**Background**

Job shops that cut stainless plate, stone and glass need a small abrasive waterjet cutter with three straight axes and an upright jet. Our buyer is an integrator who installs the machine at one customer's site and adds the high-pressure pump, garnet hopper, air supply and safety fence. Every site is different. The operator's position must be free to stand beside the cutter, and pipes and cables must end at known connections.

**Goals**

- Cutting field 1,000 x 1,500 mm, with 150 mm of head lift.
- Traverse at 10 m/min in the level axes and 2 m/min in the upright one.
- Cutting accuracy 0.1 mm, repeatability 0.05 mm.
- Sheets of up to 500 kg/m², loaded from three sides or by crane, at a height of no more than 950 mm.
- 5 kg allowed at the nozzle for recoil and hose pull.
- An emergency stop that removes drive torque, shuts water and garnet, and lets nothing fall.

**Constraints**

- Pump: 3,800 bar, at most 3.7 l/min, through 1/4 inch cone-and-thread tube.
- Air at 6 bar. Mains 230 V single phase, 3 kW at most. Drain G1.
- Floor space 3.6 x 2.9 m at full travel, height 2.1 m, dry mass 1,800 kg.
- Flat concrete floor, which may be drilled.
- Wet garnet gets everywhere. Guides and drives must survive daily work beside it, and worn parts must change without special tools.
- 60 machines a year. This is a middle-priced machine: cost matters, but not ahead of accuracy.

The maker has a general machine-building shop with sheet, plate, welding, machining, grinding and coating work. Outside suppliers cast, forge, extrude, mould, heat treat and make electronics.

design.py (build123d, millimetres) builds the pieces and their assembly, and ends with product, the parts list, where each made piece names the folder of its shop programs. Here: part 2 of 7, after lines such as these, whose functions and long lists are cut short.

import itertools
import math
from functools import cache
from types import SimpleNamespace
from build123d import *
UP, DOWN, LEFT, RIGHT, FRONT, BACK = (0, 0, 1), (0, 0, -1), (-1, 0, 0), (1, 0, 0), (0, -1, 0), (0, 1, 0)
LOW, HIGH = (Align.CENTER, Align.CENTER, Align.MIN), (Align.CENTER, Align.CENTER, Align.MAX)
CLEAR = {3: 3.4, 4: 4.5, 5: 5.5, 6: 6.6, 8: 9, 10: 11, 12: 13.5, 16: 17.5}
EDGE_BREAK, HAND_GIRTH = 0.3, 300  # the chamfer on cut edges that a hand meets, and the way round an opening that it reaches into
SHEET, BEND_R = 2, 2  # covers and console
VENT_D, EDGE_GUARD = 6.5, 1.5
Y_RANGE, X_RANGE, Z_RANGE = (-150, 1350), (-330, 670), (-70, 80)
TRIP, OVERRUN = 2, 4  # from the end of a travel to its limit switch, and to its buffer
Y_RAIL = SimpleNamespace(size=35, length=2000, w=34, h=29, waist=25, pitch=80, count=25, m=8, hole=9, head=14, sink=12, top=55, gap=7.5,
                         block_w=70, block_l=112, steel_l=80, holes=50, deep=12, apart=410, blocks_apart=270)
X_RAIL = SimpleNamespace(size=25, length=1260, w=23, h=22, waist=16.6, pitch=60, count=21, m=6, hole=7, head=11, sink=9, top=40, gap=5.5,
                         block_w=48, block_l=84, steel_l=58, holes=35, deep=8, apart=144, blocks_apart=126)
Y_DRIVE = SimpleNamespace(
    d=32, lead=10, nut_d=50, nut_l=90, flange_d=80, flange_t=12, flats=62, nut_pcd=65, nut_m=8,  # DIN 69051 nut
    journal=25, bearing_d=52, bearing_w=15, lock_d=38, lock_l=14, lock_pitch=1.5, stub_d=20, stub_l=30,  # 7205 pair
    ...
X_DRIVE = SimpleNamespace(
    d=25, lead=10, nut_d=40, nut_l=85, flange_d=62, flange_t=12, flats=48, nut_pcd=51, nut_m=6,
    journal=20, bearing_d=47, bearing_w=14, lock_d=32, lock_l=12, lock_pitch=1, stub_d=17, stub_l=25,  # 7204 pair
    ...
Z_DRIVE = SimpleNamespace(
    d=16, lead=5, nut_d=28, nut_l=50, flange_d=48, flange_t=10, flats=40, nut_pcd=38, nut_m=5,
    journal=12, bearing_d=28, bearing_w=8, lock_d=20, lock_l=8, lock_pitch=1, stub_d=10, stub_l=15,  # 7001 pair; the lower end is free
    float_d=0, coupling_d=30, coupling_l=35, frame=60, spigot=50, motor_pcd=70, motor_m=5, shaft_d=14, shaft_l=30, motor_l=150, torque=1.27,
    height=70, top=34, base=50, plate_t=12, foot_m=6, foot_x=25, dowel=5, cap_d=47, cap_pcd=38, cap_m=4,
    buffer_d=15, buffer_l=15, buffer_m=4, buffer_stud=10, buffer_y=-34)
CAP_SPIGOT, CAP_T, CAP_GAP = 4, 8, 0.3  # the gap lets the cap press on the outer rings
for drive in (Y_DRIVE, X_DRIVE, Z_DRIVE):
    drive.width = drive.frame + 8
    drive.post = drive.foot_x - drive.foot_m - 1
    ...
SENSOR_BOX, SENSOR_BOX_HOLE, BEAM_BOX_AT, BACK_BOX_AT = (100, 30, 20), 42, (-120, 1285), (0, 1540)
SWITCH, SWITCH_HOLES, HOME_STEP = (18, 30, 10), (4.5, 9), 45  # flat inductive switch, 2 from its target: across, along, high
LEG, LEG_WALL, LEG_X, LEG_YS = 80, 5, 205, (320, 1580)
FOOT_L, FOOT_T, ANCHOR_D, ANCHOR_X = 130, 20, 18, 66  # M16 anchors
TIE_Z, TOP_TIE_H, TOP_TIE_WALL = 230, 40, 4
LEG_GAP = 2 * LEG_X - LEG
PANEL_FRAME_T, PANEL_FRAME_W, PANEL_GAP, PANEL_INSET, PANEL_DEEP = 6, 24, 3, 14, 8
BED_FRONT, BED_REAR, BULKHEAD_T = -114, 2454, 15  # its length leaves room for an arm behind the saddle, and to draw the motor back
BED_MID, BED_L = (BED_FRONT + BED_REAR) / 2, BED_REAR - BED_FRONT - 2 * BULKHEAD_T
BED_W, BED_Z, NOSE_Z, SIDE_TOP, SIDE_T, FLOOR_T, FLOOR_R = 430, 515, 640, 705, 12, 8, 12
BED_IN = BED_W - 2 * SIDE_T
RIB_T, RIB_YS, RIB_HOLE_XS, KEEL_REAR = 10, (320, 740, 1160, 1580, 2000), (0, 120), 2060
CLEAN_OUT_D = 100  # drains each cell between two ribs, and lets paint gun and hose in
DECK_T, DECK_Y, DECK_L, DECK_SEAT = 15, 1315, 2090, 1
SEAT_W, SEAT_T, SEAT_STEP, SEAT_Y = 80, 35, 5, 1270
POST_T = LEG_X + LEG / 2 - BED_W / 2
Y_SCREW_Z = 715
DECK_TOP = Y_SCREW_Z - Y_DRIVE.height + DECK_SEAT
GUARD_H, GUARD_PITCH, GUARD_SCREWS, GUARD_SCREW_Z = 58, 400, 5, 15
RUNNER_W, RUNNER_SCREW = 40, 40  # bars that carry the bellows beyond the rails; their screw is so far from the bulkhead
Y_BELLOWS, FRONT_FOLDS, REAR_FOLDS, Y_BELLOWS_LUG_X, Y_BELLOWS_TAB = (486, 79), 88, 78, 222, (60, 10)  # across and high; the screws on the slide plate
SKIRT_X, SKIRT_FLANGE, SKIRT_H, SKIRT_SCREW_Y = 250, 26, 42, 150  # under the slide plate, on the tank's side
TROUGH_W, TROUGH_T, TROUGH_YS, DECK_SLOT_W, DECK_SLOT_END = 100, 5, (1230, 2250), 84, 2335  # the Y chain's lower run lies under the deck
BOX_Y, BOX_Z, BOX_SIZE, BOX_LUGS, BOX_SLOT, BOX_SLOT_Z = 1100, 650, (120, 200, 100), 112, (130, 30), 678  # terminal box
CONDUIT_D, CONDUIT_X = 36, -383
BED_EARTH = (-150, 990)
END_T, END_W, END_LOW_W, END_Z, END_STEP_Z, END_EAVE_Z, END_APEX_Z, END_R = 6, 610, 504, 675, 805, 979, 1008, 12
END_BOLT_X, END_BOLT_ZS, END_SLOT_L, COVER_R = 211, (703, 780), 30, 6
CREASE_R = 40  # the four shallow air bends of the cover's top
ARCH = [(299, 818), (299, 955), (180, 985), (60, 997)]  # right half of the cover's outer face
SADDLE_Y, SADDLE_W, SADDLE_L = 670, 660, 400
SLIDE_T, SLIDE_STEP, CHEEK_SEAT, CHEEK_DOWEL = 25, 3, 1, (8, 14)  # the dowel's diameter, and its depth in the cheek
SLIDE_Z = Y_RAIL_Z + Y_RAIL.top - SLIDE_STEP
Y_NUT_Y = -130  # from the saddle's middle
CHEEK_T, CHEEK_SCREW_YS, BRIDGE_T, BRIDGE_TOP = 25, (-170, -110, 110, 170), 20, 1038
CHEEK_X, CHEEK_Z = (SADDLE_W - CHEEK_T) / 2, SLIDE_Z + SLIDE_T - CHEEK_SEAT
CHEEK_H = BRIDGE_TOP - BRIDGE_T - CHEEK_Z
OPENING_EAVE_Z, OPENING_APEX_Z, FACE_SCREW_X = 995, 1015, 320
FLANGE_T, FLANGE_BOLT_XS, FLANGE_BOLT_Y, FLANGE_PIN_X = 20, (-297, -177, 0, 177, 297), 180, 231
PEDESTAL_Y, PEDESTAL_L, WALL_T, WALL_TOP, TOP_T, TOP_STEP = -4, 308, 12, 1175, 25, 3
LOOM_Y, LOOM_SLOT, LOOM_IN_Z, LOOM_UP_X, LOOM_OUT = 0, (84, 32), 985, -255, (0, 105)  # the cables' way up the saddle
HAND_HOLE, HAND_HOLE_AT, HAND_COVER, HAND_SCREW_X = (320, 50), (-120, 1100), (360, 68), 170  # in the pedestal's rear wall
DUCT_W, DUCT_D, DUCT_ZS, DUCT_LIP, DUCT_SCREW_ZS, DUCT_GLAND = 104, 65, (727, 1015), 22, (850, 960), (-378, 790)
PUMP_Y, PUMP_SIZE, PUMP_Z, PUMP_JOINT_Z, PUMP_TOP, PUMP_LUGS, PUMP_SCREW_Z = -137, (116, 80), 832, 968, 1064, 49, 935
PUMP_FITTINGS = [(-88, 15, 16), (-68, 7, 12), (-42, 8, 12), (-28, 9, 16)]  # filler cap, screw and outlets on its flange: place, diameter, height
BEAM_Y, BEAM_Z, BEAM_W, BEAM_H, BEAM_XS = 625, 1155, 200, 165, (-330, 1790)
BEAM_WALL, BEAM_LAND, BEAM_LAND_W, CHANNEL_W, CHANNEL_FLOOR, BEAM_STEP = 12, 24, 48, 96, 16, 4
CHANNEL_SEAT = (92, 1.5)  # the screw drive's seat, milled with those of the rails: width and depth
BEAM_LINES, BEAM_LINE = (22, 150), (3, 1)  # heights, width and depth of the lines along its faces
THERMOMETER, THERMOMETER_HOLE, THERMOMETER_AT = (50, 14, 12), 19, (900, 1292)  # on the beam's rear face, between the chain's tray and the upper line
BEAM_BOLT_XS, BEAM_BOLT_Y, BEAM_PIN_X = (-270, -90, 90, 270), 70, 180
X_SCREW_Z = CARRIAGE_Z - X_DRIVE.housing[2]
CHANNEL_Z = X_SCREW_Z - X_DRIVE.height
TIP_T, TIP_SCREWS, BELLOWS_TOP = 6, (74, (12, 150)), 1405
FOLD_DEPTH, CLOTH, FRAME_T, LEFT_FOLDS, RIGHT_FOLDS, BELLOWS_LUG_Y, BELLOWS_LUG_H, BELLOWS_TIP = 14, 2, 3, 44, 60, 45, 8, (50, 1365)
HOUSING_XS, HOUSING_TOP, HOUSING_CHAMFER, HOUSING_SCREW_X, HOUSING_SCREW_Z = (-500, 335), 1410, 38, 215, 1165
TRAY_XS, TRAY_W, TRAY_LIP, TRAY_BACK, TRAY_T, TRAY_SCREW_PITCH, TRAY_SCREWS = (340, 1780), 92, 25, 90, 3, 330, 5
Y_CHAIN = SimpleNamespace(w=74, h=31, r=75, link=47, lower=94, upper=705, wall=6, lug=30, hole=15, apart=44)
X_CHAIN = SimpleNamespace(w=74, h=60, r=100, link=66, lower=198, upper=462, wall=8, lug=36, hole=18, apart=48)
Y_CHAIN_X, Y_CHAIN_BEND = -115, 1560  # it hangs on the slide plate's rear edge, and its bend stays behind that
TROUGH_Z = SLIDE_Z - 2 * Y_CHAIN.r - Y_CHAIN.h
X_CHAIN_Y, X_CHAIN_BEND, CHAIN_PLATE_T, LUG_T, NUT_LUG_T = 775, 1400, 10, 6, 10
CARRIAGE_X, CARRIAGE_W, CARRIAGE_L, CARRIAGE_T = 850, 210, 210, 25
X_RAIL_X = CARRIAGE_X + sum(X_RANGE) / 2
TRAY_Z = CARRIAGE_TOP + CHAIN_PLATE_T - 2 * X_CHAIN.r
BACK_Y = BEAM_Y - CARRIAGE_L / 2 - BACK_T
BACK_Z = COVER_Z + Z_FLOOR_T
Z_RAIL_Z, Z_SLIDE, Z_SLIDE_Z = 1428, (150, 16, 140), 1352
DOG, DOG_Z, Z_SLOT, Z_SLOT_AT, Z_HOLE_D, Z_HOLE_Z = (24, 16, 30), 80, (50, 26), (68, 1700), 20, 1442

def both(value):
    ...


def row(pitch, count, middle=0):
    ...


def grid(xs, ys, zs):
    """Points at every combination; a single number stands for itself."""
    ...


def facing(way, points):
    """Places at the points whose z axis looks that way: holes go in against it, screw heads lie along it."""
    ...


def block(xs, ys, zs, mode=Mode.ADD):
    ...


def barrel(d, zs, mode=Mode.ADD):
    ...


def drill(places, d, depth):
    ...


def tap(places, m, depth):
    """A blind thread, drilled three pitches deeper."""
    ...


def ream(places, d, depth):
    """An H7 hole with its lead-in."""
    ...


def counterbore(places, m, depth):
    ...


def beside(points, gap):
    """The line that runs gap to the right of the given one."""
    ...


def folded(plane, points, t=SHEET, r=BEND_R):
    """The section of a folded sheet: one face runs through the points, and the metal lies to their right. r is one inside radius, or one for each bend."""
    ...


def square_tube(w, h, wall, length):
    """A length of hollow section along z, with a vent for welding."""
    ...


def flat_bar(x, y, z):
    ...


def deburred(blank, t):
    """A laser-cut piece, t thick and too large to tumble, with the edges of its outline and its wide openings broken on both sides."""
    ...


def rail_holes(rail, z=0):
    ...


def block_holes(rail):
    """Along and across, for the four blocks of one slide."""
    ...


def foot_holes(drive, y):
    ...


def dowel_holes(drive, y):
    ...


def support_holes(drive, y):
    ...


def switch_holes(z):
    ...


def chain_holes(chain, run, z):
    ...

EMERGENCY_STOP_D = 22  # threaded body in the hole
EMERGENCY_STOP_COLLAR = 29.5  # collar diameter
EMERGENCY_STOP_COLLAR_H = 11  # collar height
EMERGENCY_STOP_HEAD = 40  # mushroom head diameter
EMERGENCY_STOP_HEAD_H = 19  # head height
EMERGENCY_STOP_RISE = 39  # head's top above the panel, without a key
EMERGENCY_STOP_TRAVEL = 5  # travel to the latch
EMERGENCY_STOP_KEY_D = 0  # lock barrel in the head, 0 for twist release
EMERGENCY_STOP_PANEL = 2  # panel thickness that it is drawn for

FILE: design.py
EMERGENCY_STOP_MAX_PANEL = 5  # thickest panel
EMERGENCY_STOP_NUT = 29  # fixing ring diameter
EMERGENCY_STOP_NUT_H = 6  # fixing ring height
EMERGENCY_STOP_DEEP = 47  # depth behind the panel's front, without solder tabs
EMERGENCY_STOP_BLOCK_W = 10  # width of one contact block
EMERGENCY_STOP_BLOCK_L = 38  # length of the contact blocks
EMERGENCY_STOP_BLOCKS = 2  # contact blocks side by side
EMERGENCY_STOP_SCREW = 5.5  # head of a terminal screw, turned from behind (0: solder tabs)
EMERGENCY_STOP_TERM_W = 0  # solder tab's width (0: screw terminals)
EMERGENCY_STOP_TERM_T = 0  # solder tab's thickness
EMERGENCY_STOP_TERM_L = 0  # solder tab's length


def make_emergency_stop_body():
    with BuildPart() as body:
        Cylinder(EMERGENCY_STOP_COLLAR / 2, EMERGENCY_STOP_COLLAR_H, align=(Align.CENTER, Align.CENTER, Align.MIN))
        fillet(body.edges().group_by(Axis.Z)[-1], 1.2)
        Cylinder(EMERGENCY_STOP_D / 2, EMERGENCY_STOP_MAX_PANEL + EMERGENCY_STOP_NUT_H + 2, rotation=(180, 0, 0), align=(Align.CENTER, Align.CENTER, Align.MIN))
        with Locations((0, 0, EMERGENCY_STOP_COLLAR_H)):
            Cylinder(0.41 * EMERGENCY_STOP_D + 0.15, 2 * EMERGENCY_STOP_TRAVEL + 2, mode=Mode.SUBTRACT)  # the head's stem slides here
    return body.part


def make_emergency_stop_head():
    with BuildPart() as head:
        with Locations((0, 0, EMERGENCY_STOP_RISE - EMERGENCY_STOP_HEAD_H / 2)):
            Cylinder(EMERGENCY_STOP_HEAD / 2, EMERGENCY_STOP_HEAD_H)
        fillet(head.edges().group_by(Axis.Z)[-1], 0.5 * EMERGENCY_STOP_HEAD_H)
        fillet(head.edges().group_by(Axis.Z)[0], 1.5)
        with Locations((0, 0, EMERGENCY_STOP_COLLAR_H - 0.8)):
            Cylinder(0.41 * EMERGENCY_STOP_D, EMERGENCY_STOP_RISE - EMERGENCY_STOP_COLLAR_H - 2, align=(Align.CENTER, Align.CENTER, Align.MIN))
        if EMERGENCY_STOP_KEY_D:
            with Locations((0, 0, EMERGENCY_STOP_RISE - 1)):
                Cylinder(EMERGENCY_STOP_KEY_D / 2, 5, align=(Align.CENTER, Align.CENTER, Align.MIN))
            with Locations((0, 0, EMERGENCY_STOP_RISE + 4)):
                Box(2, 0.55 * EMERGENCY_STOP_KEY_D, 6, mode=Mode.SUBTRACT)  # keyway
        else:
            with BuildSketch(Plane.XY.offset(EMERGENCY_STOP_RISE)):  # arrows that show the way to turn
                for a in (0, 120, 240):
                    SlotArc(CenterArc((0, 0), 0.19 * EMERGENCY_STOP_HEAD, a, 60), 0.035 * EMERGENCY_STOP_HEAD)
                    with Locations(Location((0.19 * EMERGENCY_STOP_HEAD * math.cos(math.radians(a)), 0.19 * EMERGENCY_STOP_HEAD * math.sin(math.radians(a)), 0), (0, 0, a + 30))):
                        RegularPolygon(0.07 * EMERGENCY_STOP_HEAD, 3)
            extrude(amount=-0.7, mode=Mode.SUBTRACT)
    return head.part


def make_emergency_stop_nut():
    with BuildPart() as nut:
        with Locations((0, 0, -EMERGENCY_STOP_PANEL - EMERGENCY_STOP_NUT_H / 2)):
            Cylinder(EMERGENCY_STOP_NUT / 2, EMERGENCY_STOP_NUT_H)
            with PolarLocations(EMERGENCY_STOP_NUT / 2, 12):
                Cylinder(0.05 * EMERGENCY_STOP_NUT, EMERGENCY_STOP_NUT_H, mode=Mode.SUBTRACT)
            Cylinder(EMERGENCY_STOP_D / 2, EMERGENCY_STOP_NUT_H, mode=Mode.SUBTRACT)
    return nut.part


def make_emergency_stop_contacts():
    top = -EMERGENCY_STOP_MAX_PANEL - EMERGENCY_STOP_NUT_H - 2
    with BuildPart() as contacts:
        with Locations((0, 0, top - 3)):
            Box(EMERGENCY_STOP_COLLAR, EMERGENCY_STOP_COLLAR, 6)  # coupling on the body's end
        fillet(contacts.edges().filter_by(Axis.Z), 2)
        with Locations((0, 0, (top - 6 - EMERGENCY_STOP_DEEP) / 2)):
            with GridLocations(EMERGENCY_STOP_BLOCK_W, 0, EMERGENCY_STOP_BLOCKS, 1):
                Box(EMERGENCY_STOP_BLOCK_W - 0.3, EMERGENCY_STOP_BLOCK_L, EMERGENCY_STOP_DEEP + top - 6)
        if EMERGENCY_STOP_SCREW:
            with GridLocations(EMERGENCY_STOP_BLOCK_W, EMERGENCY_STOP_BLOCK_L, EMERGENCY_STOP_BLOCKS, 2):
                with Locations((0, 0, 8 - EMERGENCY_STOP_DEEP)):
                    Box(4.5, 12, 4.5, mode=Mode.SUBTRACT)  # the wire goes in at the block's end
            with GridLocations(EMERGENCY_STOP_BLOCK_W, EMERGENCY_STOP_BLOCK_L - 10, EMERGENCY_STOP_BLOCKS, 2):
                with Locations((0, 0, -EMERGENCY_STOP_DEEP)):
                    Cylinder(EMERGENCY_STOP_SCREW / 2 + 0.5, 6, mode=Mode.SUBTRACT)
                with Locations((0, 0, 2.2 - EMERGENCY_STOP_DEEP)):
                    Cylinder(EMERGENCY_STOP_SCREW / 2, 2.4)  # terminal screw, sunk
                with Locations((0, 0, 1 - EMERGENCY_STOP_DEEP)):
                    Box(EMERGENCY_STOP_SCREW, 1, 1.6, mode=Mode.SUBTRACT)
        else:
            with Locations((0, 0, -EMERGENCY_STOP_DEEP - EMERGENCY_STOP_TERM_L / 2)):
                with GridLocations(EMERGENCY_STOP_BLOCK_W, EMERGENCY_STOP_BLOCK_L - 1.6 * EMERGENCY_STOP_TERM_W, EMERGENCY_STOP_BLOCKS, 2):
                    Box(EMERGENCY_STOP_TERM_W, EMERGENCY_STOP_TERM_T, EMERGENCY_STOP_TERM_L)
    return contacts.part


INDUSTRIAL_PUSH_BUTTON_BEZEL = 29.5  # bezel diameter
INDUSTRIAL_PUSH_BUTTON_BEZEL_H = 11  # bezel height
INDUSTRIAL_PUSH_BUTTON_THREAD = 22  # barrel thread, major diameter
INDUSTRIAL_PUSH_BUTTON_BUTTON = 22.5  # button diameter
INDUSTRIAL_PUSH_BUTTON_RAISE = 0  # button's top above the bezel
INDUSTRIAL_PUSH_BUTTON_TRAVEL = 4  # button travel
INDUSTRIAL_PUSH_BUTTON_PANEL = 2  # panel thickness for which the nut is drawn
INDUSTRIAL_PUSH_BUTTON_BLOCKS = [-10]  # x of each contact block's middle
INDUSTRIAL_PUSH_BUTTON_BLOCK_L = 40  # contact block length, along y
INDUSTRIAL_PUSH_BUTTON_DEPTH = 52  # depth behind the panel's front


def make_industrial_push_button_barrel():
    with BuildPart() as barrel:
        with Locations((0, 0, INDUSTRIAL_PUSH_BUTTON_BEZEL_H / 2)):
            Cylinder(INDUSTRIAL_PUSH_BUTTON_BEZEL / 2, INDUSTRIAL_PUSH_BUTTON_BEZEL_H)
        chamfer(barrel.edges().sort_by(Axis.Z)[-1], 2.2)
        with Locations((0, 0, -9)):
            Cylinder(INDUSTRIAL_PUSH_BUTTON_THREAD / 2, 18)
        with Locations((0, 0, 1)):
            Cylinder(INDUSTRIAL_PUSH_BUTTON_BUTTON / 2 + 0.15, 20, align=(Align.CENTER, Align.CENTER, Align.MIN), mode=Mode.SUBTRACT)
        with Locations((0, INDUSTRIAL_PUSH_BUTTON_THREAD / 2, -0.8)):
            Box(3, 2.4, 1.6)  # key for the notch in the panel
    return barrel.part


def make_industrial_push_button_button():
    with BuildPart() as button:
        with Locations((0, 0, 1.2 + INDUSTRIAL_PUSH_BUTTON_TRAVEL)):
            Cylinder(INDUSTRIAL_PUSH_BUTTON_BUTTON / 2, INDUSTRIAL_PUSH_BUTTON_BEZEL_H + INDUSTRIAL_PUSH_BUTTON_RAISE - 1.2 - INDUSTRIAL_PUSH_BUTTON_TRAVEL, align=(Align.CENTER, Align.CENTER, Align.MIN))
        fillet(button.edges().sort_by(Axis.Z)[-1], 0.8)
    return button.part


def make_industrial_push_button_nut():
    with BuildPart() as nut:
        with BuildSketch(Plane.XY.offset(-INDUSTRIAL_PUSH_BUTTON_PANEL)):
            Circle(14)
            with PolarLocations(14, 12):
                Circle(1, mode=Mode.SUBTRACT)  # grips for the ring spanner
            Circle(INDUSTRIAL_PUSH_BUTTON_THREAD / 2 + 0.05, mode=Mode.SUBTRACT)
        extrude(amount=-5)
    return nut.part


def make_industrial_push_button_blocks():
    with BuildPart() as blocks:
        with BuildSketch(Plane.XY.offset(-14)):
            RectangleRounded(30, INDUSTRIAL_PUSH_BUTTON_BLOCK_L, 2)  # collar that clips on the barrel
        extrude(amount=-10)
        with Locations((0, 0, -14)):
            Cylinder(INDUSTRIAL_PUSH_BUTTON_THREAD / 2 + 0.05, 8, mode=Mode.SUBTRACT)
        with Locations(*[(x, 0, -12 - INDUSTRIAL_PUSH_BUTTON_DEPTH / 2) for x in INDUSTRIAL_PUSH_BUTTON_BLOCKS]):
            Box(9.6, INDUSTRIAL_PUSH_BUTTON_BLOCK_L - 2, INDUSTRIAL_PUSH_BUTTON_DEPTH - 24)
        with Locations(*[(x, s * (INDUSTRIAL_PUSH_BUTTON_BLOCK_L / 2 - 6), -INDUSTRIAL_PUSH_BUTTON_DEPTH) for x in INDUSTRIAL_PUSH_BUTTON_BLOCKS for s in (-1, 1)]):
            Cylinder(3.3, 8, mode=Mode.SUBTRACT)  # terminal screws
        with Locations(*[(x, s * (INDUSTRIAL_PUSH_BUTTON_BLOCK_L / 2 - 6), -INDUSTRIAL_PUSH_BUTTON_DEPTH + 3) for x in INDUSTRIAL_PUSH_BUTTON_BLOCKS for s in (-1, 1)]):
            Cylinder(2.8, 2.4)
            Box(6, 0.8, 1.2, align=(Align.CENTER, Align.CENTER, Align.MAX), mode=Mode.SUBTRACT)
    return blocks.part


ROTARY_CAM_SWITCH_A = 64  # front plate, square
ROTARY_CAM_SWITCH_PLATE = 6  # front plate thickness
ROTARY_CAM_SWITCH_E = 48  # fixing holes apart, both ways
ROTARY_CAM_SWITCH_SCREW = 4  # fixing screw
ROTARY_CAM_SWITCH_CENTRE = 12  # panel hole for the shaft
ROTARY_CAM_SWITCH_PANEL = 2  # panel thickness that it is drawn for
ROTARY_CAM_SWITCH_B = 58  # switch body, square
ROTARY_CAM_SWITCH_BASE = 22  # depth of the indexing part behind the panel
ROTARY_CAM_SWITCH_STAGE = 12.8  # depth of one contact stage
ROTARY_CAM_SWITCH_STAGES = 2  # stages, two contacts each
ROTARY_CAM_SWITCH_GRIP = 44  # knob's grip length
ROTARY_CAM_SWITCH_KNOB_D = 38  # knob's disc
ROTARY_CAM_SWITCH_KNOB_H = 26  # knob height above the plate
ROTARY_CAM_SWITCH_ANGLES = [0, 60]  # knob angles of the positions, clockwise from the top


def make_rotary_cam_switch_plate():
    with BuildPart() as plate:
        with Locations((0, 0, ROTARY_CAM_SWITCH_PLATE / 2)):
            Box(ROTARY_CAM_SWITCH_A, ROTARY_CAM_SWITCH_A, ROTARY_CAM_SWITCH_PLATE)
        fillet(plate.edges().filter_by(Axis.Z), 3)
        fillet(plate.edges().group_by(Axis.Z)[-1], 1)
        with Locations((0, 0, ROTARY_CAM_SWITCH_PLATE)):
            Cylinder(ROTARY_CAM_SWITCH_KNOB_D / 2 + 0.5, 3, mode=Mode.SUBTRACT)  # the knob's seat
            for a in ROTARY_CAM_SWITCH_ANGLES:  # a mark for each position
                with Locations(Location((0, 0, 0), (0, 0, -a))):
                    with Locations((0, ROTARY_CAM_SWITCH_KNOB_D / 2 + 2.8, 0)):
                        Box(1, 3, 0.8, mode=Mode.SUBTRACT)
        Cylinder(ROTARY_CAM_SWITCH_CENTRE / 2 - 1, 4 * ROTARY_CAM_SWITCH_PLATE, mode=Mode.SUBTRACT)
        with GridLocations(ROTARY_CAM_SWITCH_E, ROTARY_CAM_SWITCH_E, 2, 2):
            Cylinder(ROTARY_CAM_SWITCH_SCREW / 2 + 0.1, 4 * ROTARY_CAM_SWITCH_PLATE, mode=Mode.SUBTRACT)
            with Locations((0, 0, ROTARY_CAM_SWITCH_PLATE)):
                Cylinder(ROTARY_CAM_SWITCH_SCREW + 0.1, 5, mode=Mode.SUBTRACT)
    return plate.part


def make_rotary_cam_switch_body():
    with BuildPart() as body:
        with Locations((0, 0, -ROTARY_CAM_SWITCH_PANEL - ROTARY_CAM_SWITCH_BASE / 2)):
            Box(ROTARY_CAM_SWITCH_B, ROTARY_CAM_SWITCH_B, ROTARY_CAM_SWITCH_BASE)
        fillet(body.edges().filter_by(Axis.Z), 4)
        for k in range(ROTARY_CAM_SWITCH_STAGES):
            z = -ROTARY_CAM_SWITCH_PANEL - ROTARY_CAM_SWITCH_BASE - k * ROTARY_CAM_SWITCH_STAGE
            with BuildSketch(Plane.XY.offset(z)):
                RectangleRounded(ROTARY_CAM_SWITCH_B - 3, ROTARY_CAM_SWITCH_B - 3, 2)
            extrude(amount=-0.6)
            with BuildSketch(Plane.XY.offset(z - 0.6)):
                RectangleRounded(ROTARY_CAM_SWITCH_B, ROTARY_CAM_SWITCH_B - 3, 2)
            extrude(amount=0.6 - ROTARY_CAM_SWITCH_STAGE)
            with Locations(*[(x * ROTARY_CAM_SWITCH_B / 2, y * ROTARY_CAM_SWITCH_B / 4, z - ROTARY_CAM_SWITCH_STAGE / 2) for x in (-1, 1) for y in (-1, 1)]):
                Box(9, 0.2 * ROTARY_CAM_SWITCH_B, ROTARY_CAM_SWITCH_STAGE - 2.6, mode=Mode.SUBTRACT)  # room for the wires
        with BuildSketch(Plane.XY.offset(-ROTARY_CAM_SWITCH_PANEL - ROTARY_CAM_SWITCH_BASE - ROTARY_CAM_SWITCH_STAGES * ROTARY_CAM_SWITCH_STAGE)):
            RectangleRounded(ROTARY_CAM_SWITCH_B - 6, ROTARY_CAM_SWITCH_B - 6, 3)
        extrude(amount=-2)
        with Locations((0, 0, -ROTARY_CAM_SWITCH_PANEL)):
            Cylinder(ROTARY_CAM_SWITCH_CENTRE / 2 - 2, 2 * ROTARY_CAM_SWITCH_PLATE + 1, mode=Mode.SUBTRACT)  # the shaft's socket
            with GridLocations(ROTARY_CAM_SWITCH_E, ROTARY_CAM_SWITCH_E, 2, 2):
                Cylinder(ROTARY_CAM_SWITCH_SCREW / 2 + 0.03, 24, mode=Mode.SUBTRACT)  # threads for the fixing screws, 12 deep
    return body.part


def make_rotary_cam_switch_knob():
    with BuildPart() as knob:
        with Locations((0, 0, ROTARY_CAM_SWITCH_PLATE + 1)):
            Cylinder(ROTARY_CAM_SWITCH_KNOB_D / 2, 4.6)
        with BuildSketch(Plane.XY.offset(ROTARY_CAM_SWITCH_PLATE + 3)):
            SlotOverall(ROTARY_CAM_SWITCH_GRIP, 0.27 * ROTARY_CAM_SWITCH_KNOB_D, rotation=90)
        extrude(amount=ROTARY_CAM_SWITCH_KNOB_H - 3, taper=3)
        fillet(knob.edges().group_by(Axis.Z)[-1], 1)
        with Locations((0, 0.3 * ROTARY_CAM_SWITCH_GRIP, ROTARY_CAM_SWITCH_PLATE + ROTARY_CAM_SWITCH_KNOB_H)):
            Box(1.2, 0.3 * ROTARY_CAM_SWITCH_GRIP, 0.8, mode=Mode.SUBTRACT)  # pointer line
        with Locations((0, 0, -ROTARY_CAM_SWITCH_PANEL / 2)):
            Cylinder(ROTARY_CAM_SWITCH_CENTRE / 2 - 2.1, 2 * ROTARY_CAM_SWITCH_PLATE + ROTARY_CAM_SWITCH_PANEL)  # shaft into the switch
    return knob.part


RUBBER_GROMMET_HOLE = 16  # hole in the panel
RUBBER_GROMMET_T = 2  # panel thickness
RUBBER_GROMMET_BORE = 12  # bore, for the cable
RUBBER_GROMMET_OD = 21  # flange diameter
RUBBER_GROMMET_F = 2  # flange thickness, each side
RUBBER_GROMMET_H = 6  # height over all
RUBBER_GROMMET_SKIN = 0  # skin that closes the bore at the outer face, 0 if open


def make_rubber_grommet_grommet():
    with BuildPart() as grommet:
        with Locations((0, 0, RUBBER_GROMMET_F / 2), (0, 0, -RUBBER_GROMMET_T - RUBBER_GROMMET_F / 2)):
            Cylinder(RUBBER_GROMMET_OD / 2, RUBBER_GROMMET_F)
        fillet(grommet.edges(), 0.4 * RUBBER_GROMMET_F)
        with Locations((0, 0, -RUBBER_GROMMET_T / 2)):
            Cylinder(RUBBER_GROMMET_HOLE / 2, RUBBER_GROMMET_T)  # the groove that the panel sits in
        with Locations((0, 0, RUBBER_GROMMET_F - RUBBER_GROMMET_SKIN)):
            Cylinder(RUBBER_GROMMET_BORE / 2, RUBBER_GROMMET_H - RUBBER_GROMMET_SKIN, align=(Align.CENTER, Align.CENTER, Align.MAX), mode=Mode.SUBTRACT)
        rims = grommet.edges().filter_by(GeomType.CIRCLE).filter_by(lambda e: abs(e.radius - RUBBER_GROMMET_BORE / 2) < 0.01).sort_by(Axis.Z)
        fillet(rims[:1] if RUBBER_GROMMET_SKIN else rims, 0.2 * RUBBER_GROMMET_F)
    return grommet.part

# ---------------------------------------------------------------- Where the drives lie

Y_NUT = SADDLE_Y + Y_NUT_Y
Y_SUPPORT = Y_NUT - Y_DRIVE.housing[3] / 2 + Y_RANGE[0] - OVERRUN - Y_DRIVE.buffer_l
Y_SHOULDER = Y_NUT + Y_DRIVE.housing[3] / 2 + Y_RANGE[1] + OVERRUN + Y_DRIVE.buffer_l + CAP_SPIGOT
X_SUPPORT = CARRIAGE_X + CARRIAGE_W / 2 + X_RANGE[1] + OVERRUN + X_DRIVE.buffer_l
X_SHOULDER = CARRIAGE_X - CARRIAGE_W / 2 + X_RANGE[0] - OVERRUN - X_DRIVE.buffer_l - CAP_SPIGOT
Z_SHOULDER = Z_SLIDE_Z + Z_SLIDE[2] + Z_RANGE[1] + OVERRUN + Z_DRIVE.buffer_l + CAP_SPIGOT
Y_DRIVE.thread, X_DRIVE.thread, Z_DRIVE.thread = Y_SHOULDER - Y_SUPPORT, X_SUPPORT - X_SHOULDER, 315
Y_DRIVE.at = Plane((0, Y_SHOULDER, Y_SCREW_Z), RIGHT, FRONT).location
X_DRIVE.at = Plane((X_SHOULDER, BEAM_Y, X_SCREW_Z), BACK, RIGHT).location
Z_DRIVE.at = Plane((CARRIAGE_X, BACK_Y - Z_DRIVE.height, Z_SHOULDER), RIGHT, DOWN).location
Y_TRIP, X_TRIP, Z_TRIP = (target / 2 + TRIP for target in (Y_DRIVE.housing[3], X_DRIVE.housing[3], DOG[2]))  # the switches see the nuts' housings and the dog
Y_SWITCHES = [Pos(0, Y_NUT + y, DECK_TOP) for y in (Y_RANGE[0] - Y_TRIP, Y_RANGE[0] - Y_TRIP + HOME_STEP, Y_RANGE[1] + Y_TRIP)]
X_SWITCHES = [Pos(CARRIAGE_X + x, BEAM_Y, CHANNEL_Z) * Rot(0, 0, 90) for x in (X_RANGE[0] - X_TRIP, X_RANGE[0] - X_TRIP + HOME_STEP, X_RANGE[1] + X_TRIP)]
Z_SWITCHES = [Pos(CARRIAGE_X, BACK_Y, Z_SLIDE_Z + DOG_Z + z) * Rot(90, 0, 0) for z in (Z_RANGE[0] - Z_TRIP, Z_RANGE[1] + Z_TRIP)]
Y_CHAIN_AT = Pos(Y_CHAIN_X, Y_CHAIN_BEND, (TROUGH_Z + SLIDE_Z) / 2) * Rot(0, 0, 90)
X_CHAIN_AT = Pos(X_CHAIN_BEND, X_CHAIN_Y, TRAY_Z + X_CHAIN.r + X_CHAIN.h / 2)
DECK_AT, SLIDE_AT, TROUGH_AT = Pos(0, DECK_Y, DECK_TOP), Pos(0, SADDLE_Y, SLIDE_Z), Pos(Y_CHAIN_X, sum(TROUGH_YS) / 2, TROUGH_Z)
BEAM_AT, BACK_AT = Pos(0, BEAM_Y, BEAM_Z), Pos(CARRIAGE_X, BACK_Y, BACK_Z)


def seen_from(piece_at, other_at, points):
    """The points of a neighbour, in this piece's coordinates."""
    return [tuple(round(v, 6) for v in (piece_at.inverse() * other_at * Pos(*p)).position) for p in points]


def drive_seats(piece_at, way, drive, switches, depth):
    """The holes that a screw drive and its switches need in the piece that carries them."""
    holes = lambda at, points: facing(way, seen_from(piece_at, at, points))
    drill(holes(drive.at, foot_holes(drive, -drive.height)), drive.foot_m, depth)
    ream(holes(drive.at, dowel_holes(drive, -drive.height)), drive.dowel, depth)
    if drive.float_d:
        drill(holes(drive.at * Pos(0, 0, drive.thread), support_holes(drive, -drive.height)), drive.foot_m, depth)
    tap([place for at in switches for place in holes(at, switch_holes(0))], 3, 7.5)


# ---------------------------------------------------------------- Base

PANEL_H = BED_Z - TOP_TIE_H - TIE_Z - LEG / 2
PANEL_Z = TIE_Z + LEG / 2 + PANEL_H / 2
PANEL_SCREWS = grid(both(LEG_GAP / 2 - PANEL_INSET), both(PANEL_H / 2 - PANEL_INSET), 0)
KEEL = [(-BED_L / 2, NOSE_Z - BED_Z), (LEG_YS[0] - LEG / 2 - BED_MID, 0), (KEEL_REAR - BED_MID, 0), (BED_L / 2, NOSE_Z - BED_Z)]
DECK_DRAINS = grid(both(BED_IN / 2 - 18), row(620, 4), 0)
RIB_H, SEAT_EDGE, Y_BELLOWS_Z = DECK_TOP - DECK_T - BED_Z - FLOOR_T, (Y_RAIL.apart + SEAT_W) / 2, SIDE_TOP + SEAT_T
FRONT_RUNNER_L, REAR_RUNNER_L = (BED_L / 2 - Y_RAIL.length / 2 + side * (SEAT_Y - BED_MID) for side in (1, -1))
GUARD_SCREW_YS = [*row(GUARD_PITCH, GUARD_SCREWS, SEAT_Y - BED_MID), *both(BED_L / 2 - RUNNER_SCREW)]
Y_BELLOWS_LUGS = grid(both(Y_BELLOWS_LUG_X), 0, Y_BELLOWS_Z + Y_BELLOWS[1] + BELLOWS_LUG_H - END_Z)
COVER_LINE = [*[(-x, z) for x, z in ARCH], *ARCH[::-1]]
END_BOLTS = grid(both(END_BOLT_X), 0, [z - END_Z for z in END_BOLT_ZS])


def make_foot_plate():
    with BuildPart() as foot:
        block((-LEG / 2, FOOT_L - LEG / 2), both(LEG / 2), (0, FOOT_T))
        fillet(foot.edges().filter_by(Axis.Z), 5)
        drill(facing(UP, [(ANCHOR_X, 0, FOOT_T)]), ANCHOR_D, FOOT_T)
    return foot.part


def make_leg():
    return square_tube(LEG, LEG, LEG_WALL, BED_Z - FOOT_T)


def make_lower_tie():
    return square_tube(LEG, LEG, LEG_WALL, LEG_GAP)


def make_upper_tie():
    return square_tube(LEG, TOP_TIE_H, TOP_TIE_WALL, LEG_GAP)


def make_stretcher():
    return square_tube(LEG, LEG, LEG_WALL, LEG_YS[1] - LEG_YS[0] - LEG)

def make_leg_post():
    return flat_bar(POST_T, LEG, SIDE_TOP - BED_Z)


def make_panel_frame():
    with BuildPart() as frame:
        with BuildSketch():
            Rectangle(LEG_GAP, PANEL_H)
            RectangleRounded(LEG_GAP - 2 * PANEL_FRAME_W, PANEL_H - 2 * PANEL_FRAME_W, 20, mode=Mode.SUBTRACT)
        extrude(amount=-PANEL_FRAME_T)
        drill(facing(UP, PANEL_SCREWS), 5, PANEL_FRAME_T)
    return frame.part


def make_leg_panel():
    with BuildPart() as panel:
        with BuildSketch():
            RectangleRounded(LEG_GAP - 2 * PANEL_GAP, PANEL_H - 2 * PANEL_GAP, 6)
        extrude(amount=SHEET)
        drill(facing(DOWN, PANEL_SCREWS), CLEAR[5], SHEET)
    return panel.part


def bed_side(left):
    with BuildPart() as side:
        with BuildSketch(Plane.YZ):
            Polygon(*KEEL, (BED_L / 2, SIDE_TOP - BED_Z), (-BED_L / 2, SIDE_TOP - BED_Z), align=None)
            if left:  # the way in for the cables
                with Locations((BOX_Y - BED_MID, BOX_SLOT_Z - BED_Z)):
                    SlotOverall(*BOX_SLOT, mode=Mode.SUBTRACT)
        extrude(amount=SIDE_T / 2, both=True)
        if left:
            drill(facing(LEFT, grid(-SIDE_T / 2, row(2 * BOX_LUGS, 2, BOX_Y - BED_MID), BOX_SLOT_Z - BED_Z)), 6, SIDE_T)
    return side.part


def make_bed_side_left():
    return deburred(bed_side(left=True), SIDE_T)


def make_bed_side_right():
    return deburred(bed_side(left=False), SIDE_T)


def bed_floor_blank():
    with BuildPart() as floor:
        extrude(folded(Plane.YZ, KEEL[::-1], FLOOR_T, FLOOR_R), amount=BED_IN / 2, both=True)
        drill(facing(DOWN, [(0, (a + b) / 2 - BED_MID, 0) for a, b in zip(RIB_YS, RIB_YS[1:])]), CLEAN_OUT_D, FLOOR_T)
    return floor.part


def make_bed_floor():
    return deburred(bed_floor_blank(), FLOOR_T)


def make_bed_rib():
    """Its cut corners let water through, and its notch takes the chain's trough."""
    with BuildPart() as rib:
        with BuildSketch(Plane.XZ) as outline:
            Rectangle(BED_IN, RIB_H)
            chamfer(outline.vertices(), 12)
            with Locations(*[(x, 0) for x in RIB_HOLE_XS]):
                Circle(25, mode=Mode.SUBTRACT)
            with Locations((Y_CHAIN_X, RIB_H / 2)):
                RectangleRounded(TROUGH_W + 1, 2 * (DECK_TOP - DECK_T - TROUGH_Z + TROUGH_T), 5, mode=Mode.SUBTRACT)
        extrude(amount=RIB_T / 2, both=True)
    return rib.part


def make_chain_trough():
    """z = 0 is where the chain lies; it drains at both ends."""
    half, top = TROUGH_W / 2, DECK_TOP - DECK_T - TROUGH_Z
    with BuildPart() as trough:
        extrude(folded(Plane.XZ, [(half, top), (half, -TROUGH_T), (-half, -TROUGH_T), (-half, top)], TROUGH_T, TROUGH_T), amount=(TROUGH_YS[1] - TROUGH_YS[0]) / 2, both=True)
        drill(facing(UP, seen_from(TROUGH_AT, Y_CHAIN_AT, chain_holes(Y_CHAIN, "lower", -Y_CHAIN.r - Y_CHAIN.h / 2))), 5, TROUGH_T)
    return trough.part


def deck_seats():
    """The seats of the motor bracket and the screw support."""
    with BuildSketch() as seats:
        for y0, y1 in ((Y_SHOULDER - CAP_SPIGOT, Y_SHOULDER + Y_DRIVE.motor + 20), (Y_SUPPORT - Y_DRIVE.support_t, Y_SUPPORT)):
            with Locations((0, (y0 + y1) / 2 - DECK_Y)):
                RectangleRounded(Y_DRIVE.width + 20, y1 - y0 + 20, 9)
    return seats.sketch


def make_bed_deck():
    with BuildPart() as deck:
        Box(BED_IN, DECK_L, DECK_T, align=HIGH)
        extrude(deck_seats(), amount=-DECK_SEAT, mode=Mode.SUBTRACT)
        drive_seats(DECK_AT, UP, Y_DRIVE, Y_SWITCHES, DECK_T)
        with BuildSketch():
            with Locations((Y_CHAIN_X, (TROUGH_YS[0] + DECK_SLOT_END) / 2 - DECK_Y)):
                RectangleRounded(DECK_SLOT_W, DECK_SLOT_END - TROUGH_YS[0], 8)
        extrude(amount=-DECK_T, mode=Mode.SUBTRACT)
        drill(facing(UP, [(BED_EARTH[0], BED_EARTH[1] - DECK_Y, 0)]), 5, DECK_T)
        drill(facing(UP, DECK_DRAINS), CLEAR[8], DECK_T)
    return deck.part


def make_rail_seat():
    """Along x; the shoulder is on the -y side, which looks outward."""
    with BuildPart() as seat:
        Box(Y_RAIL.length, SEAT_W, SEAT_T, align=LOW)
        block(both(Y_RAIL.length), (-Y_RAIL.w / 2, SEAT_W), (SEAT_T - SEAT_STEP, SEAT_T), Mode.SUBTRACT)
        tap(facing(UP, rail_holes(Y_RAIL, SEAT_T - SEAT_STEP)), Y_RAIL.m, 20)
        tap(facing(FRONT, grid(row(GUARD_PITCH, GUARD_SCREWS), -SEAT_W / 2, GUARD_SCREW_Z)), 5, 10)
    return seat.part


def runner_bar(length, screw_y):
    """Runs on from a rail's seat to the bulkhead; it is tapped on both sides, for the left or the right guard."""
    with BuildPart() as runner:
        Box(RUNNER_W, length, SEAT_T, align=LOW)
        for way in (LEFT, RIGHT):
            tap(facing(way, [(way[0] * RUNNER_W / 2, screw_y, GUARD_SCREW_Z)]), 5, 10)
    return runner.part


def make_front_runner():
    return runner_bar(FRONT_RUNNER_L, RUNNER_SCREW - FRONT_RUNNER_L / 2)


def make_rear_runner():
    return runner_bar(REAR_RUNNER_L, REAR_RUNNER_L / 2 - RUNNER_SCREW)


def rail_guard_blank():
    """Runs from bulkhead to bulkhead, and laps over the bellows' legs."""
    with BuildPart() as guard:
        Box(SHEET, BED_L - 2, GUARD_H, align=LOW)
        fillet(guard.edges().filter_by(Axis.X), 4)
        drill(facing(RIGHT, grid(SHEET / 2, GUARD_SCREW_YS, GUARD_SCREW_Z)), CLEAR[6], SHEET)
    return guard.part


def make_rail_guard():
    return deburred(rail_guard_blank(), SHEET)


def cover_screws(y, depth=0):
    """One screw in the middle of each of the arch's five faces, depth under the cover's outside."""
    line = [(x, z - END_Z) for x, z in COVER_LINE[1:-1]]
    places = []
    for (x0, z0), (x1, z1) in zip(line, line[1:]):
        places += [p * Pos(0, 0, -depth) for p in facing((z0 - z1, 0, x1 - x0), [((x0 + x1) / 2, y, (z0 + z1) / 2)])]
    return places


def bulkhead_blank():
    """Closes the bed and carries the way cover; z = 0 is the end plate's lower edge."""
    arch = beside([(x, z - END_Z) for x, z in COVER_LINE], SHEET)
    half = [(BED_W / 2, NOSE_Z - END_Z), (BED_W / 2, 0), (LEG_X + LEG / 2, 0), (LEG_X + LEG / 2, arch[0][1])]
    with BuildPart() as bulkhead:
        with BuildSketch(Plane.XZ) as outline:
            Polygon(*half, *arch[::-1], *[(-x, z) for x, z in half[::-1]], align=None)
            fillet([v for v in outline.vertices() if v.Y > arch[1][1] + 1], CREASE_R)
            fillet([v for v in outline.vertices() if abs(v.Y - arch[1][1]) < 1], COVER_R)
            with Locations((0, 205)):
                RectangleRounded(400, 110, 30, mode=Mode.SUBTRACT)
        extrude(amount=BULKHEAD_T / 2, both=True)
    return bulkhead.part


def make_bulkhead():
    with BuildPart() as bulkhead:
        add(deburred(bulkhead_blank(), BULKHEAD_T))
        drill(facing(FRONT, [(x, -BULKHEAD_T / 2, z) for x, _, z in END_BOLTS]), 10, BULKHEAD_T)
        drill(facing(FRONT, [(x, -BULKHEAD_T / 2, z) for x, _, z in Y_BELLOWS_LUGS]), 4, BULKHEAD_T)
        tap(cover_screws(0, SHEET), 5, 10)
    return bulkhead.part


def end_plate_blank():
    half = [(END_LOW_W / 2, 0), (END_LOW_W / 2, END_STEP_Z - END_Z), (END_W / 2, END_STEP_Z - END_Z), (END_W / 2, END_EAVE_Z - END_Z)]
    with BuildPart() as plate:
        with BuildSketch(Plane.XZ) as outline:
            Polygon(*half, (0, END_APEX_Z - END_Z), *[(-x, z) for x, z in half[::-1]], align=None)
            fillet(outline.vertices().group_by(Axis.Y)[-2], END_R)
            fillet([v for v in outline.vertices() if v.Y < END_STEP_Z - END_Z + 1], 3)
            with Locations(*[(x, z) for x, _, z in END_BOLTS]):
                SlotOverall(END_SLOT_L, CLEAR[10], rotation=90, mode=Mode.SUBTRACT)
        extrude(amount=END_T)
    return plate.part


def make_end_plate():
    return deburred(end_plate_blank(), END_T)


def way_cover_blank():
    """With one end plate off, the cover slides out under the saddle."""
    with BuildPart() as cover:
        extrude(folded(Plane.XZ, [(x, z - END_Z) for x, z in COVER_LINE], r=[COVER_R, *[CREASE_R] * 4, COVER_R]), amount=BED_L / 2 + BULKHEAD_T, dir=FRONT)
        drill(cover_screws(-(BED_L + BULKHEAD_T) / 2), CLEAR[5], SHEET)
    return cover.part


def make_way_cover():  # one of two halves that are butt welded at y = 0
    return deburred(way_cover_blank(), SHEET)


def make_terminal_box():
    """Its back lies on x = 0; the conduit's elbow looks down."""
    depth, length, height = BOX_SIZE
    elbow = CONDUIT_X + BED_W / 2
    with BuildPart() as box:
        block((-depth, 0), both(length / 2), both(height / 2))
        fillet(box.edges().filter_by(Axis.X), 8)
        block((-4, 0), both(BOX_LUGS + 9), row(20, 2, BOX_SLOT_Z - BOX_Z))
        drill(facing(RIGHT, grid(0, both(BOX_LUGS), BOX_SLOT_Z - BOX_Z)), CLEAR[6], 4)
        with BuildSketch(Plane.YZ):  # the cables leave by a sealed entry frame, which lies on the slot's edge guard
            with Locations((0, BOX_SLOT_Z - BOX_Z)):
                SlotOverall(*[size + 8 for size in BOX_SLOT])
        extrude(amount=-EDGE_GUARD, mode=Mode.SUBTRACT)
        with Locations(*facing(LEFT, [(-depth, 0, 20)])):
            Cylinder(CONDUIT_D / 2 + 2, -elbow - depth, align=LOW)
        with Locations((elbow, 0, 0)):
            barrel(CONDUIT_D + 8, (-15, 42))
    return box.part


# ---------------------------------------------------------------- Saddle and pedestal

FLANGE_BOLTS = grid(FLANGE_BOLT_XS, both(FLANGE_BOLT_Y), 0)
FLANGE_PINS = [(-FLANGE_PIN_X, -FLANGE_BOLT_Y, 0), (FLANGE_PIN_X, FLANGE_BOLT_Y, 0)]
WALL_Z = BRIDGE_TOP + FLANGE_T
TIE_HOLES = grid(row(160, 4), BEAM_W / 2 + 50, TOP_STEP)  # for the cables' ties
SLIDE_DRAINS = grid(both(115), both(170), 0)
SLIDE_SEATS = [(0, Y_DRIVE.housing[0] + 4), *[(x, Y_RAIL.block_w + 0.4) for x in both(Y_RAIL.apart / 2)]]  # middle and width
CHEEK_SEATS = [(side * (SADDLE_W / 2 - CHEEK_T - 1), side * SADDLE_W) for side in both(1)]
SKIRT_SCREWS = grid(SKIRT_X + SKIRT_FLANGE - 10, both(SKIRT_SCREW_Y), 0)
Y_BELLOWS_SCREWS = grid(both(Y_BELLOWS_TAB[0]), both(SADDLE_L / 2 - Y_BELLOWS_TAB[1]), SLIDE_T)
HAND_SCREWS = grid(row(2 * HAND_SCREW_X, 2, HAND_HOLE_AT[0]), WALL_T / 2, HAND_HOLE_AT[1] - WALL_Z)
DUCT_SCREW_YS = row(DUCT_W + DUCT_LIP - 2 * SHEET + 2, 2, LOOM_Y)


def make_slide_plate():
    """Runs under the way cover; z = 0 is its underside."""
    along, across = block_holes(Y_RAIL)
    with BuildPart() as plate:
        Box(SADDLE_W, SADDLE_L, SLIDE_T, align=LOW)
        chamfer(plate.edges().filter_by(Plane.XY), EDGE_BREAK)
        for x, w in SLIDE_SEATS:
            block(row(w, 2, x), both(SADDLE_L), (0, SLIDE_STEP), Mode.SUBTRACT)
        for xs in CHEEK_SEATS:
            block(xs, both(SADDLE_L), (SLIDE_T - CHEEK_SEAT, SLIDE_T), Mode.SUBTRACT)
        ream(facing(UP, grid(both(CHEEK_X), 0, SLIDE_T - CHEEK_SEAT)), CHEEK_DOWEL[0], SLIDE_T)
        tap(facing(UP, Y_BELLOWS_SCREWS), 4, 9)
        tap(facing(DOWN, SKIRT_SCREWS), 5, 10)
        drill(facing(UP, grid(across, along, SLIDE_T)), CLEAR[Y_RAIL.m], SLIDE_T)
        drill(facing(UP, grid(both(Y_DRIVE.housing_holes[0]), row(2 * Y_DRIVE.housing_holes[1], 2, Y_NUT_Y), SLIDE_T)), CLEAR[Y_DRIVE.housing_m], SLIDE_T)
        drill(facing(DOWN, SLIDE_DRAINS), CLEAR[8], SLIDE_T)
        counterbore(facing(DOWN, grid(both(CHEEK_X), CHEEK_SCREW_YS, 0)), 10, SLIDE_T)
        drill(facing(DOWN, seen_from(SLIDE_AT, Y_CHAIN_AT, chain_holes(Y_CHAIN, "upper", Y_CHAIN.r + Y_CHAIN.h / 2))), CLEAR[5], SLIDE_T)
    return plate.part


def make_saddle_skirt():
    """Laps over the rail guard between the two bellows; z = 0 is the slide plate's underside."""
    with BuildPart() as skirt:
        extrude(folded(Plane.XZ, [(SKIRT_X, -SKIRT_H), (SKIRT_X, 0), (SKIRT_X + SKIRT_FLANGE, 0)]), amount=SADDLE_L / 2, both=True)
        drill(facing(UP, SKIRT_SCREWS), CLEAR[5], SHEET)
    return skirt.part


def cheek_plate(left):
    with BuildPart() as cheek:
        Box(CHEEK_T, SADDLE_L, CHEEK_H, align=LOW)
        tap(facing(DOWN, grid(0, CHEEK_SCREW_YS, 0)), 10, 20)
        ream(facing(DOWN, [(0, 0, 0)]), CHEEK_DOWEL[0], CHEEK_DOWEL[1] + 4)
        if left:  # the cables' slot, and the screws of duct and oil pump
            with BuildSketch(Plane.YZ):
                with Locations((LOOM_Y, LOOM_IN_Z - CHEEK_Z)):
                    SlotOverall(*LOOM_SLOT)
            extrude(amount=CHEEK_T, both=True, mode=Mode.SUBTRACT)
            tap(facing(LEFT, grid(-CHEEK_T / 2, DUCT_SCREW_YS, [z - CHEEK_Z for z in DUCT_SCREW_ZS])), 5, 10)
            tap(facing(LEFT, grid(-CHEEK_T / 2, row(2 * PUMP_LUGS, 2, PUMP_Y), PUMP_SCREW_Z - CHEEK_Z)), 6, 12)
    return cheek.part


def make_cheek_left():
    return cheek_plate(left=True)


def make_cheek_right():
    return cheek_plate(left=False)


def make_bridge():
    with BuildPart() as bridge:
        with BuildSketch():
            Rectangle(SADDLE_W, SADDLE_L)
            with Locations((LOOM_UP_X, LOOM_Y)):
                SlotOverall(*LOOM_SLOT, rotation=90, mode=Mode.SUBTRACT)
        extrude(amount=-BRIDGE_T)
        drill(facing(UP, FLANGE_BOLTS), 12, BRIDGE_T)
        ream(facing(UP, FLANGE_PINS), 8, BRIDGE_T)
        for way in (FRONT, BACK):
            tap(facing(way, grid(both(FACE_SCREW_X), way[1] * SADDLE_L / 2, -BRIDGE_T / 2)), 4, 9)
    return bridge.part


def saddle_face_blank():
    """z = 0 is the top of the bridge."""
    inner, foot = SADDLE_W / 2 - CHEEK_T, SLIDE_Z - BRIDGE_TOP
    half = [(SADDLE_W / 2, 0), (SADDLE_W / 2, foot), (inner, foot), (inner, OPENING_EAVE_Z - BRIDGE_TOP)]
    with BuildPart() as face:
        with BuildSketch(Plane.XZ):
            Polygon(*[(-x, z) for x, z in half], (0, OPENING_APEX_Z - BRIDGE_TOP), *half[::-1], align=None)
        extrude(amount=SHEET)
        drill(facing(BACK, grid(both(FACE_SCREW_X), 0, -BRIDGE_T / 2)), CLEAR[4], SHEET)
    return face.part


def make_saddle_face():
    return deburred(saddle_face_blank(), SHEET)


def pedestal_flange_blank():
    with BuildPart() as flange:
        with BuildSketch():
            Rectangle(SADDLE_W, SADDLE_L)
            with Locations((0, PEDESTAL_Y)):  # for the cables and the beam's bolts
                RectangleRounded(SADDLE_W - 4 * WALL_T, PEDESTAL_L - 3 * WALL_T, 12, mode=Mode.SUBTRACT)
        extrude(amount=FLANGE_T)
    return flange.part


def make_pedestal_flange():
    with BuildPart() as flange:
        add(deburred(pedestal_flange_blank(), FLANGE_T))
        drill(facing(DOWN, FLANGE_BOLTS), CLEAR[12], FLANGE_T)
        ream(facing(UP, [(x, y, FLANGE_T) for x, y, z in FLANGE_PINS]), 8, FLANGE_T)
    return flange.part


def make_pedestal_wall():
    with BuildPart() as wall:
        Box(SADDLE_W, WALL_T, WALL_TOP - WALL_Z, align=LOW)
        drill(facing(FRONT, grid(both(HOUSING_SCREW_X), -WALL_T / 2, HOUSING_SCREW_Z - WALL_Z)), 5, WALL_T)
    return wall.part


def pedestal_rear_blank():
    """The cables are laid and tied through its hand hole."""
    with BuildPart() as wall:
        add(make_pedestal_wall())
        with BuildSketch(Plane.XZ):
            with Locations((HAND_HOLE_AT[0], HAND_HOLE_AT[1] - WALL_Z)):
                RectangleRounded(*HAND_HOLE, 20)
        extrude(amount=WALL_T, both=True, mode=Mode.SUBTRACT)
        drill(facing(BACK, HAND_SCREWS), 5, WALL_T)
    return wall.part


def make_pedestal_rear():
    return deburred(pedestal_rear_blank(), WALL_T)


def hand_cover_blank():
    with BuildPart() as cover:
        with BuildSketch():
            RectangleRounded(*HAND_COVER, 6)
        extrude(amount=SHEET)
        drill(facing(DOWN, grid(both(HAND_SCREW_X), 0, 0)), CLEAR[5], SHEET)
    return cover.part


def make_hand_cover():
    return deburred(hand_cover_blank(), SHEET)


def make_pedestal_end():
    return flat_bar(WALL_T, PEDESTAL_L - 2 * WALL_T, BEAM_Z - TOP_STEP - WALL_Z)


def make_pedestal_top():
    """z = 0 is the beam's seat, y = 0 its middle."""
    ys = row(PEDESTAL_L - 2 * WALL_T, 2, SADDLE_Y + PEDESTAL_Y - BEAM_Y)
    with BuildPart() as top:
        block(both(SADDLE_W / 2 - WALL_T), ys, (TOP_STEP - TOP_T, TOP_STEP))
        block(both(SADDLE_W), (ys[0], BEAM_W / 2 + 1), (0, TOP_STEP), Mode.SUBTRACT)
        with BuildSketch():
            with Locations((LOOM_OUT[0], ys[1])):
                RectangleRounded(2 * LOOM_SLOT[1], 2 * (ys[1] - BEAM_W / 2 - 12), 15)
        extrude(amount=TOP_T, both=True, mode=Mode.SUBTRACT)
        drill(facing(UP, grid(BEAM_BOLT_XS, both(BEAM_BOLT_Y), 0)), CLEAR[16], TOP_T)
        ream(facing(UP, grid(both(BEAM_PIN_X), BEAM_BOLT_Y, 0)), 10, TOP_T)
        drill(facing(UP, TIE_HOLES), CLEAR[8], TOP_T)
    return top.part


def make_cable_duct():
    """A top-hat channel on the left cheek, which lies at x = 0."""
    half = DUCT_W / 2
    line = [(-SHEET, -half - DUCT_LIP), (-SHEET, -half), (-DUCT_D, -half), (-DUCT_D, half), (-SHEET, half), (-SHEET, half + DUCT_LIP)]
    with BuildPart() as duct:
        extrude(folded(Plane.XY, line), amount=DUCT_ZS[1] - DUCT_ZS[0])
        drill(facing(RIGHT, grid(0, [y - LOOM_Y for y in DUCT_SCREW_YS], [z - DUCT_ZS[0] for z in DUCT_SCREW_ZS])), CLEAR[5], SHEET)
        drill(facing(FRONT, [(DUCT_GLAND[0] + SADDLE_W / 2, -half, DUCT_GLAND[1] - DUCT_ZS[0])]), RUBBER_GROMMET_HOLE, SHEET)
    return duct.part


def make_oil_pump():
    """Pump head and back plate; the plate lies on x = 0, and z = 0 is the joint to the tank."""
    width, length = PUMP_SIZE
    with BuildPart() as pump:
        block((8 - width, -4), (20 - length / 2, length / 2 - 3), (0, PUMP_TOP - PUMP_JOINT_Z))
        fillet(pump.edges().filter_by(Axis.Z), 6)
        block((7 - width, -4), (19 - length / 2, length / 2 - 2), (PUMP_TOP - PUMP_JOINT_Z - 4, PUMP_TOP - PUMP_JOINT_Z))  # lid
        block((-width - 2, -4), both(length / 2), (0, 8))
        for x, d, height in PUMP_FITTINGS:
            with Locations((x, 10 - length / 2, 0)):
                barrel(d, (8, 8 + height))
        block((-4, 0), both(length / 2 - 8), (PUMP_Z - PUMP_JOINT_Z, PUMP_TOP - PUMP_JOINT_Z - 10))
        block((-4, 0), both(PUMP_LUGS + 8), row(24, 2, PUMP_SCREW_Z - PUMP_JOINT_Z))
        drill(facing(RIGHT, grid(0, both(PUMP_LUGS), PUMP_SCREW_Z - PUMP_JOINT_Z)), CLEAR[6], 4)
        with Locations((-width / 2 - 10, 0, 0)):
            barrel(22, (-110, 0))  # suction pipe and float
    return pump.part


def make_oil_tank():
    width, length = PUMP_SIZE
    with BuildPart() as tank:
        block((-width, -12), both(length / 2), (PUMP_Z - PUMP_JOINT_Z, 0))
        fillet(tank.edges().filter_by(Axis.Z), 8)
        offset(amount=-3, openings=tank.faces().sort_by(Axis.Z)[-1])
    return tank.part


# ---------------------------------------------------------------- Arm

BEAM_TRAY_SCREWS = grid(row(TRAY_SCREW_PITCH, TRAY_SCREWS, sum(TRAY_XS) / 2), BEAM_W / 2, TRAY_Z + TRAY_BACK - 20 - BEAM_Z)
HOUSING_LINE = [(-SADDLE_W / 2 - 1, 0), (HOUSING_XS[0], 0), (HOUSING_XS[0], HOUSING_TOP - HOUSING_CHAMFER - BEAM_Z),
                (HOUSING_XS[0] + HOUSING_CHAMFER, HOUSING_TOP - BEAM_Z), (HOUSING_XS[1], HOUSING_TOP - BEAM_Z)]
BELLOWS_Z = BEAM_Z + BEAM_H + 1
BELLOWS_ROOT = X_SHOULDER - X_DRIVE.plate + 1


def beam_section():
    """One cell, with a channel for the screw and thick lands for rails and bolts."""
    half, floor = BEAM_W / 2 - BEAM_WALL, CHANNEL_Z - BEAM_Z
    cell = [(BEAM_W / 2 - BEAM_LAND_W, BEAM_WALL), (BEAM_W / 2 - BEAM_LAND_W, BEAM_LAND), (half, BEAM_LAND), (half, BEAM_H - BEAM_LAND),
            (CHANNEL_W / 2 + BEAM_WALL, BEAM_H - BEAM_LAND), (CHANNEL_W / 2 + BEAM_WALL, floor - CHANNEL_FLOOR)]
    skin = [(BEAM_W / 2, 0), (BEAM_W / 2, BEAM_H), (CHANNEL_W / 2, BEAM_H), (CHANNEL_W / 2, floor + CHANNEL_SEAT[1])]
    with BuildSketch(Plane.YZ) as section:
        Polygon(*skin, *[(-y, z) for y, z in skin[::-1]], align=None)
        Polygon(*cell, *[(-y, z) for y, z in cell[::-1]], align=None, mode=Mode.SUBTRACT)
        fillet(section.vertices(), 2)
        with Locations(*[(y, z) for y in both(BEAM_W / 2) for z in BEAM_LINES]):
            RectangleRounded(2 * BEAM_LINE[1], BEAM_LINE[0], 0.8, mode=Mode.SUBTRACT)
    return section.sketch


def make_beam():
    seat, shoulder = BEAM_H - BEAM_STEP, (X_RAIL.apart + X_RAIL.w) / 2
    with BuildPart() as beam:
        extrude(beam_section().moved(Pos(BEAM_XS[0], 0, 0)), amount=BEAM_XS[1] - BEAM_XS[0], dir=RIGHT)
        block(BEAM_XS, both(shoulder), (seat, BEAM_H), Mode.SUBTRACT)
        block(BEAM_XS, both(CHANNEL_SEAT[0] / 2), (CHANNEL_Z - BEAM_Z, seat), Mode.SUBTRACT)
        tap(facing(UP, grid(row(X_RAIL.pitch, X_RAIL.count, X_RAIL_X), both(X_RAIL.apart / 2), seat)), X_RAIL.m, 14)
        drive_seats(BEAM_AT, UP, X_DRIVE, X_SWITCHES, CHANNEL_FLOOR)
        drill(facing(DOWN, grid(BEAM_BOLT_XS, both(BEAM_BOLT_Y), 0)), 16, BEAM_LAND)
        ream(facing(DOWN, grid(both(BEAM_PIN_X), BEAM_BOLT_Y, 0)), 10, BEAM_LAND)
        drill(facing(BACK, BEAM_TRAY_SCREWS), 5, BEAM_WALL)
        drill(facing(BACK, grid(row(2 * SENSOR_BOX_HOLE, 2, BEAM_BOX_AT[0]), BEAM_W / 2, BEAM_BOX_AT[1] - BEAM_Z)), 4, BEAM_WALL)
        drill(facing(BACK, grid(row(2 * THERMOMETER_HOLE, 2, THERMOMETER_AT[0]), BEAM_W / 2, THERMOMETER_AT[1] - BEAM_Z)), 4, BEAM_WALL)
        tap(facing(RIGHT, grid(BEAM_XS[1], both(TIP_SCREWS[0]), TIP_SCREWS[1])), 6, 15)
    return beam.part


def make_beam_thermometer():
    """By its signal the motion card corrects the bend that heat gives the arm."""
    with BuildPart() as sensor:
        Box(*THERMOMETER, align=LOW)
        drill(facing(UP, grid(both(THERMOMETER_HOLE), 0, THERMOMETER[2])), CLEAR[4], THERMOMETER[2])
    return sensor.part


def make_tip_plate():
    with BuildPart() as plate:
        block((0, TIP_T), both(BEAM_W / 2), (0, BELLOWS_TOP - BEAM_Z))
        fillet(plate.edges().filter_by(Axis.X), 3)
        drill(facing(LEFT, grid(0, both(TIP_SCREWS[0]), TIP_SCREWS[1])), CLEAR[6], TIP_T)
        drill(facing(LEFT, grid(0, both(BELLOWS_TIP[0]), BELLOWS_TIP[1] - BEAM_Z)), 4, TIP_T)
    return plate.part


def housing_wrap_blank():
    with BuildPart() as wrap:
        extrude(folded(Plane.XZ, HOUSING_LINE), amount=PEDESTAL_L / 2, both=True)
    return wrap.part


def make_housing_wrap():
    return deburred(housing_wrap_blank(), SHEET)


def housing_side_blank():
    with BuildPart() as side:
        with BuildSketch(Plane.XZ) as outline:
            Polygon((HOUSING_XS[1], 0), *HOUSING_LINE[1:], align=None)
            fillet([v for v in outline.vertices() if v.X < 0], BEND_R + SHEET)
        extrude(amount=SHEET / 2, both=True)
        drill(facing(FRONT, grid(both(HOUSING_SCREW_X), -SHEET / 2, HOUSING_SCREW_Z - BEAM_Z)), CLEAR[5], SHEET)
    return side.part


def make_housing_side():
    return deburred(housing_side_blank(), SHEET)
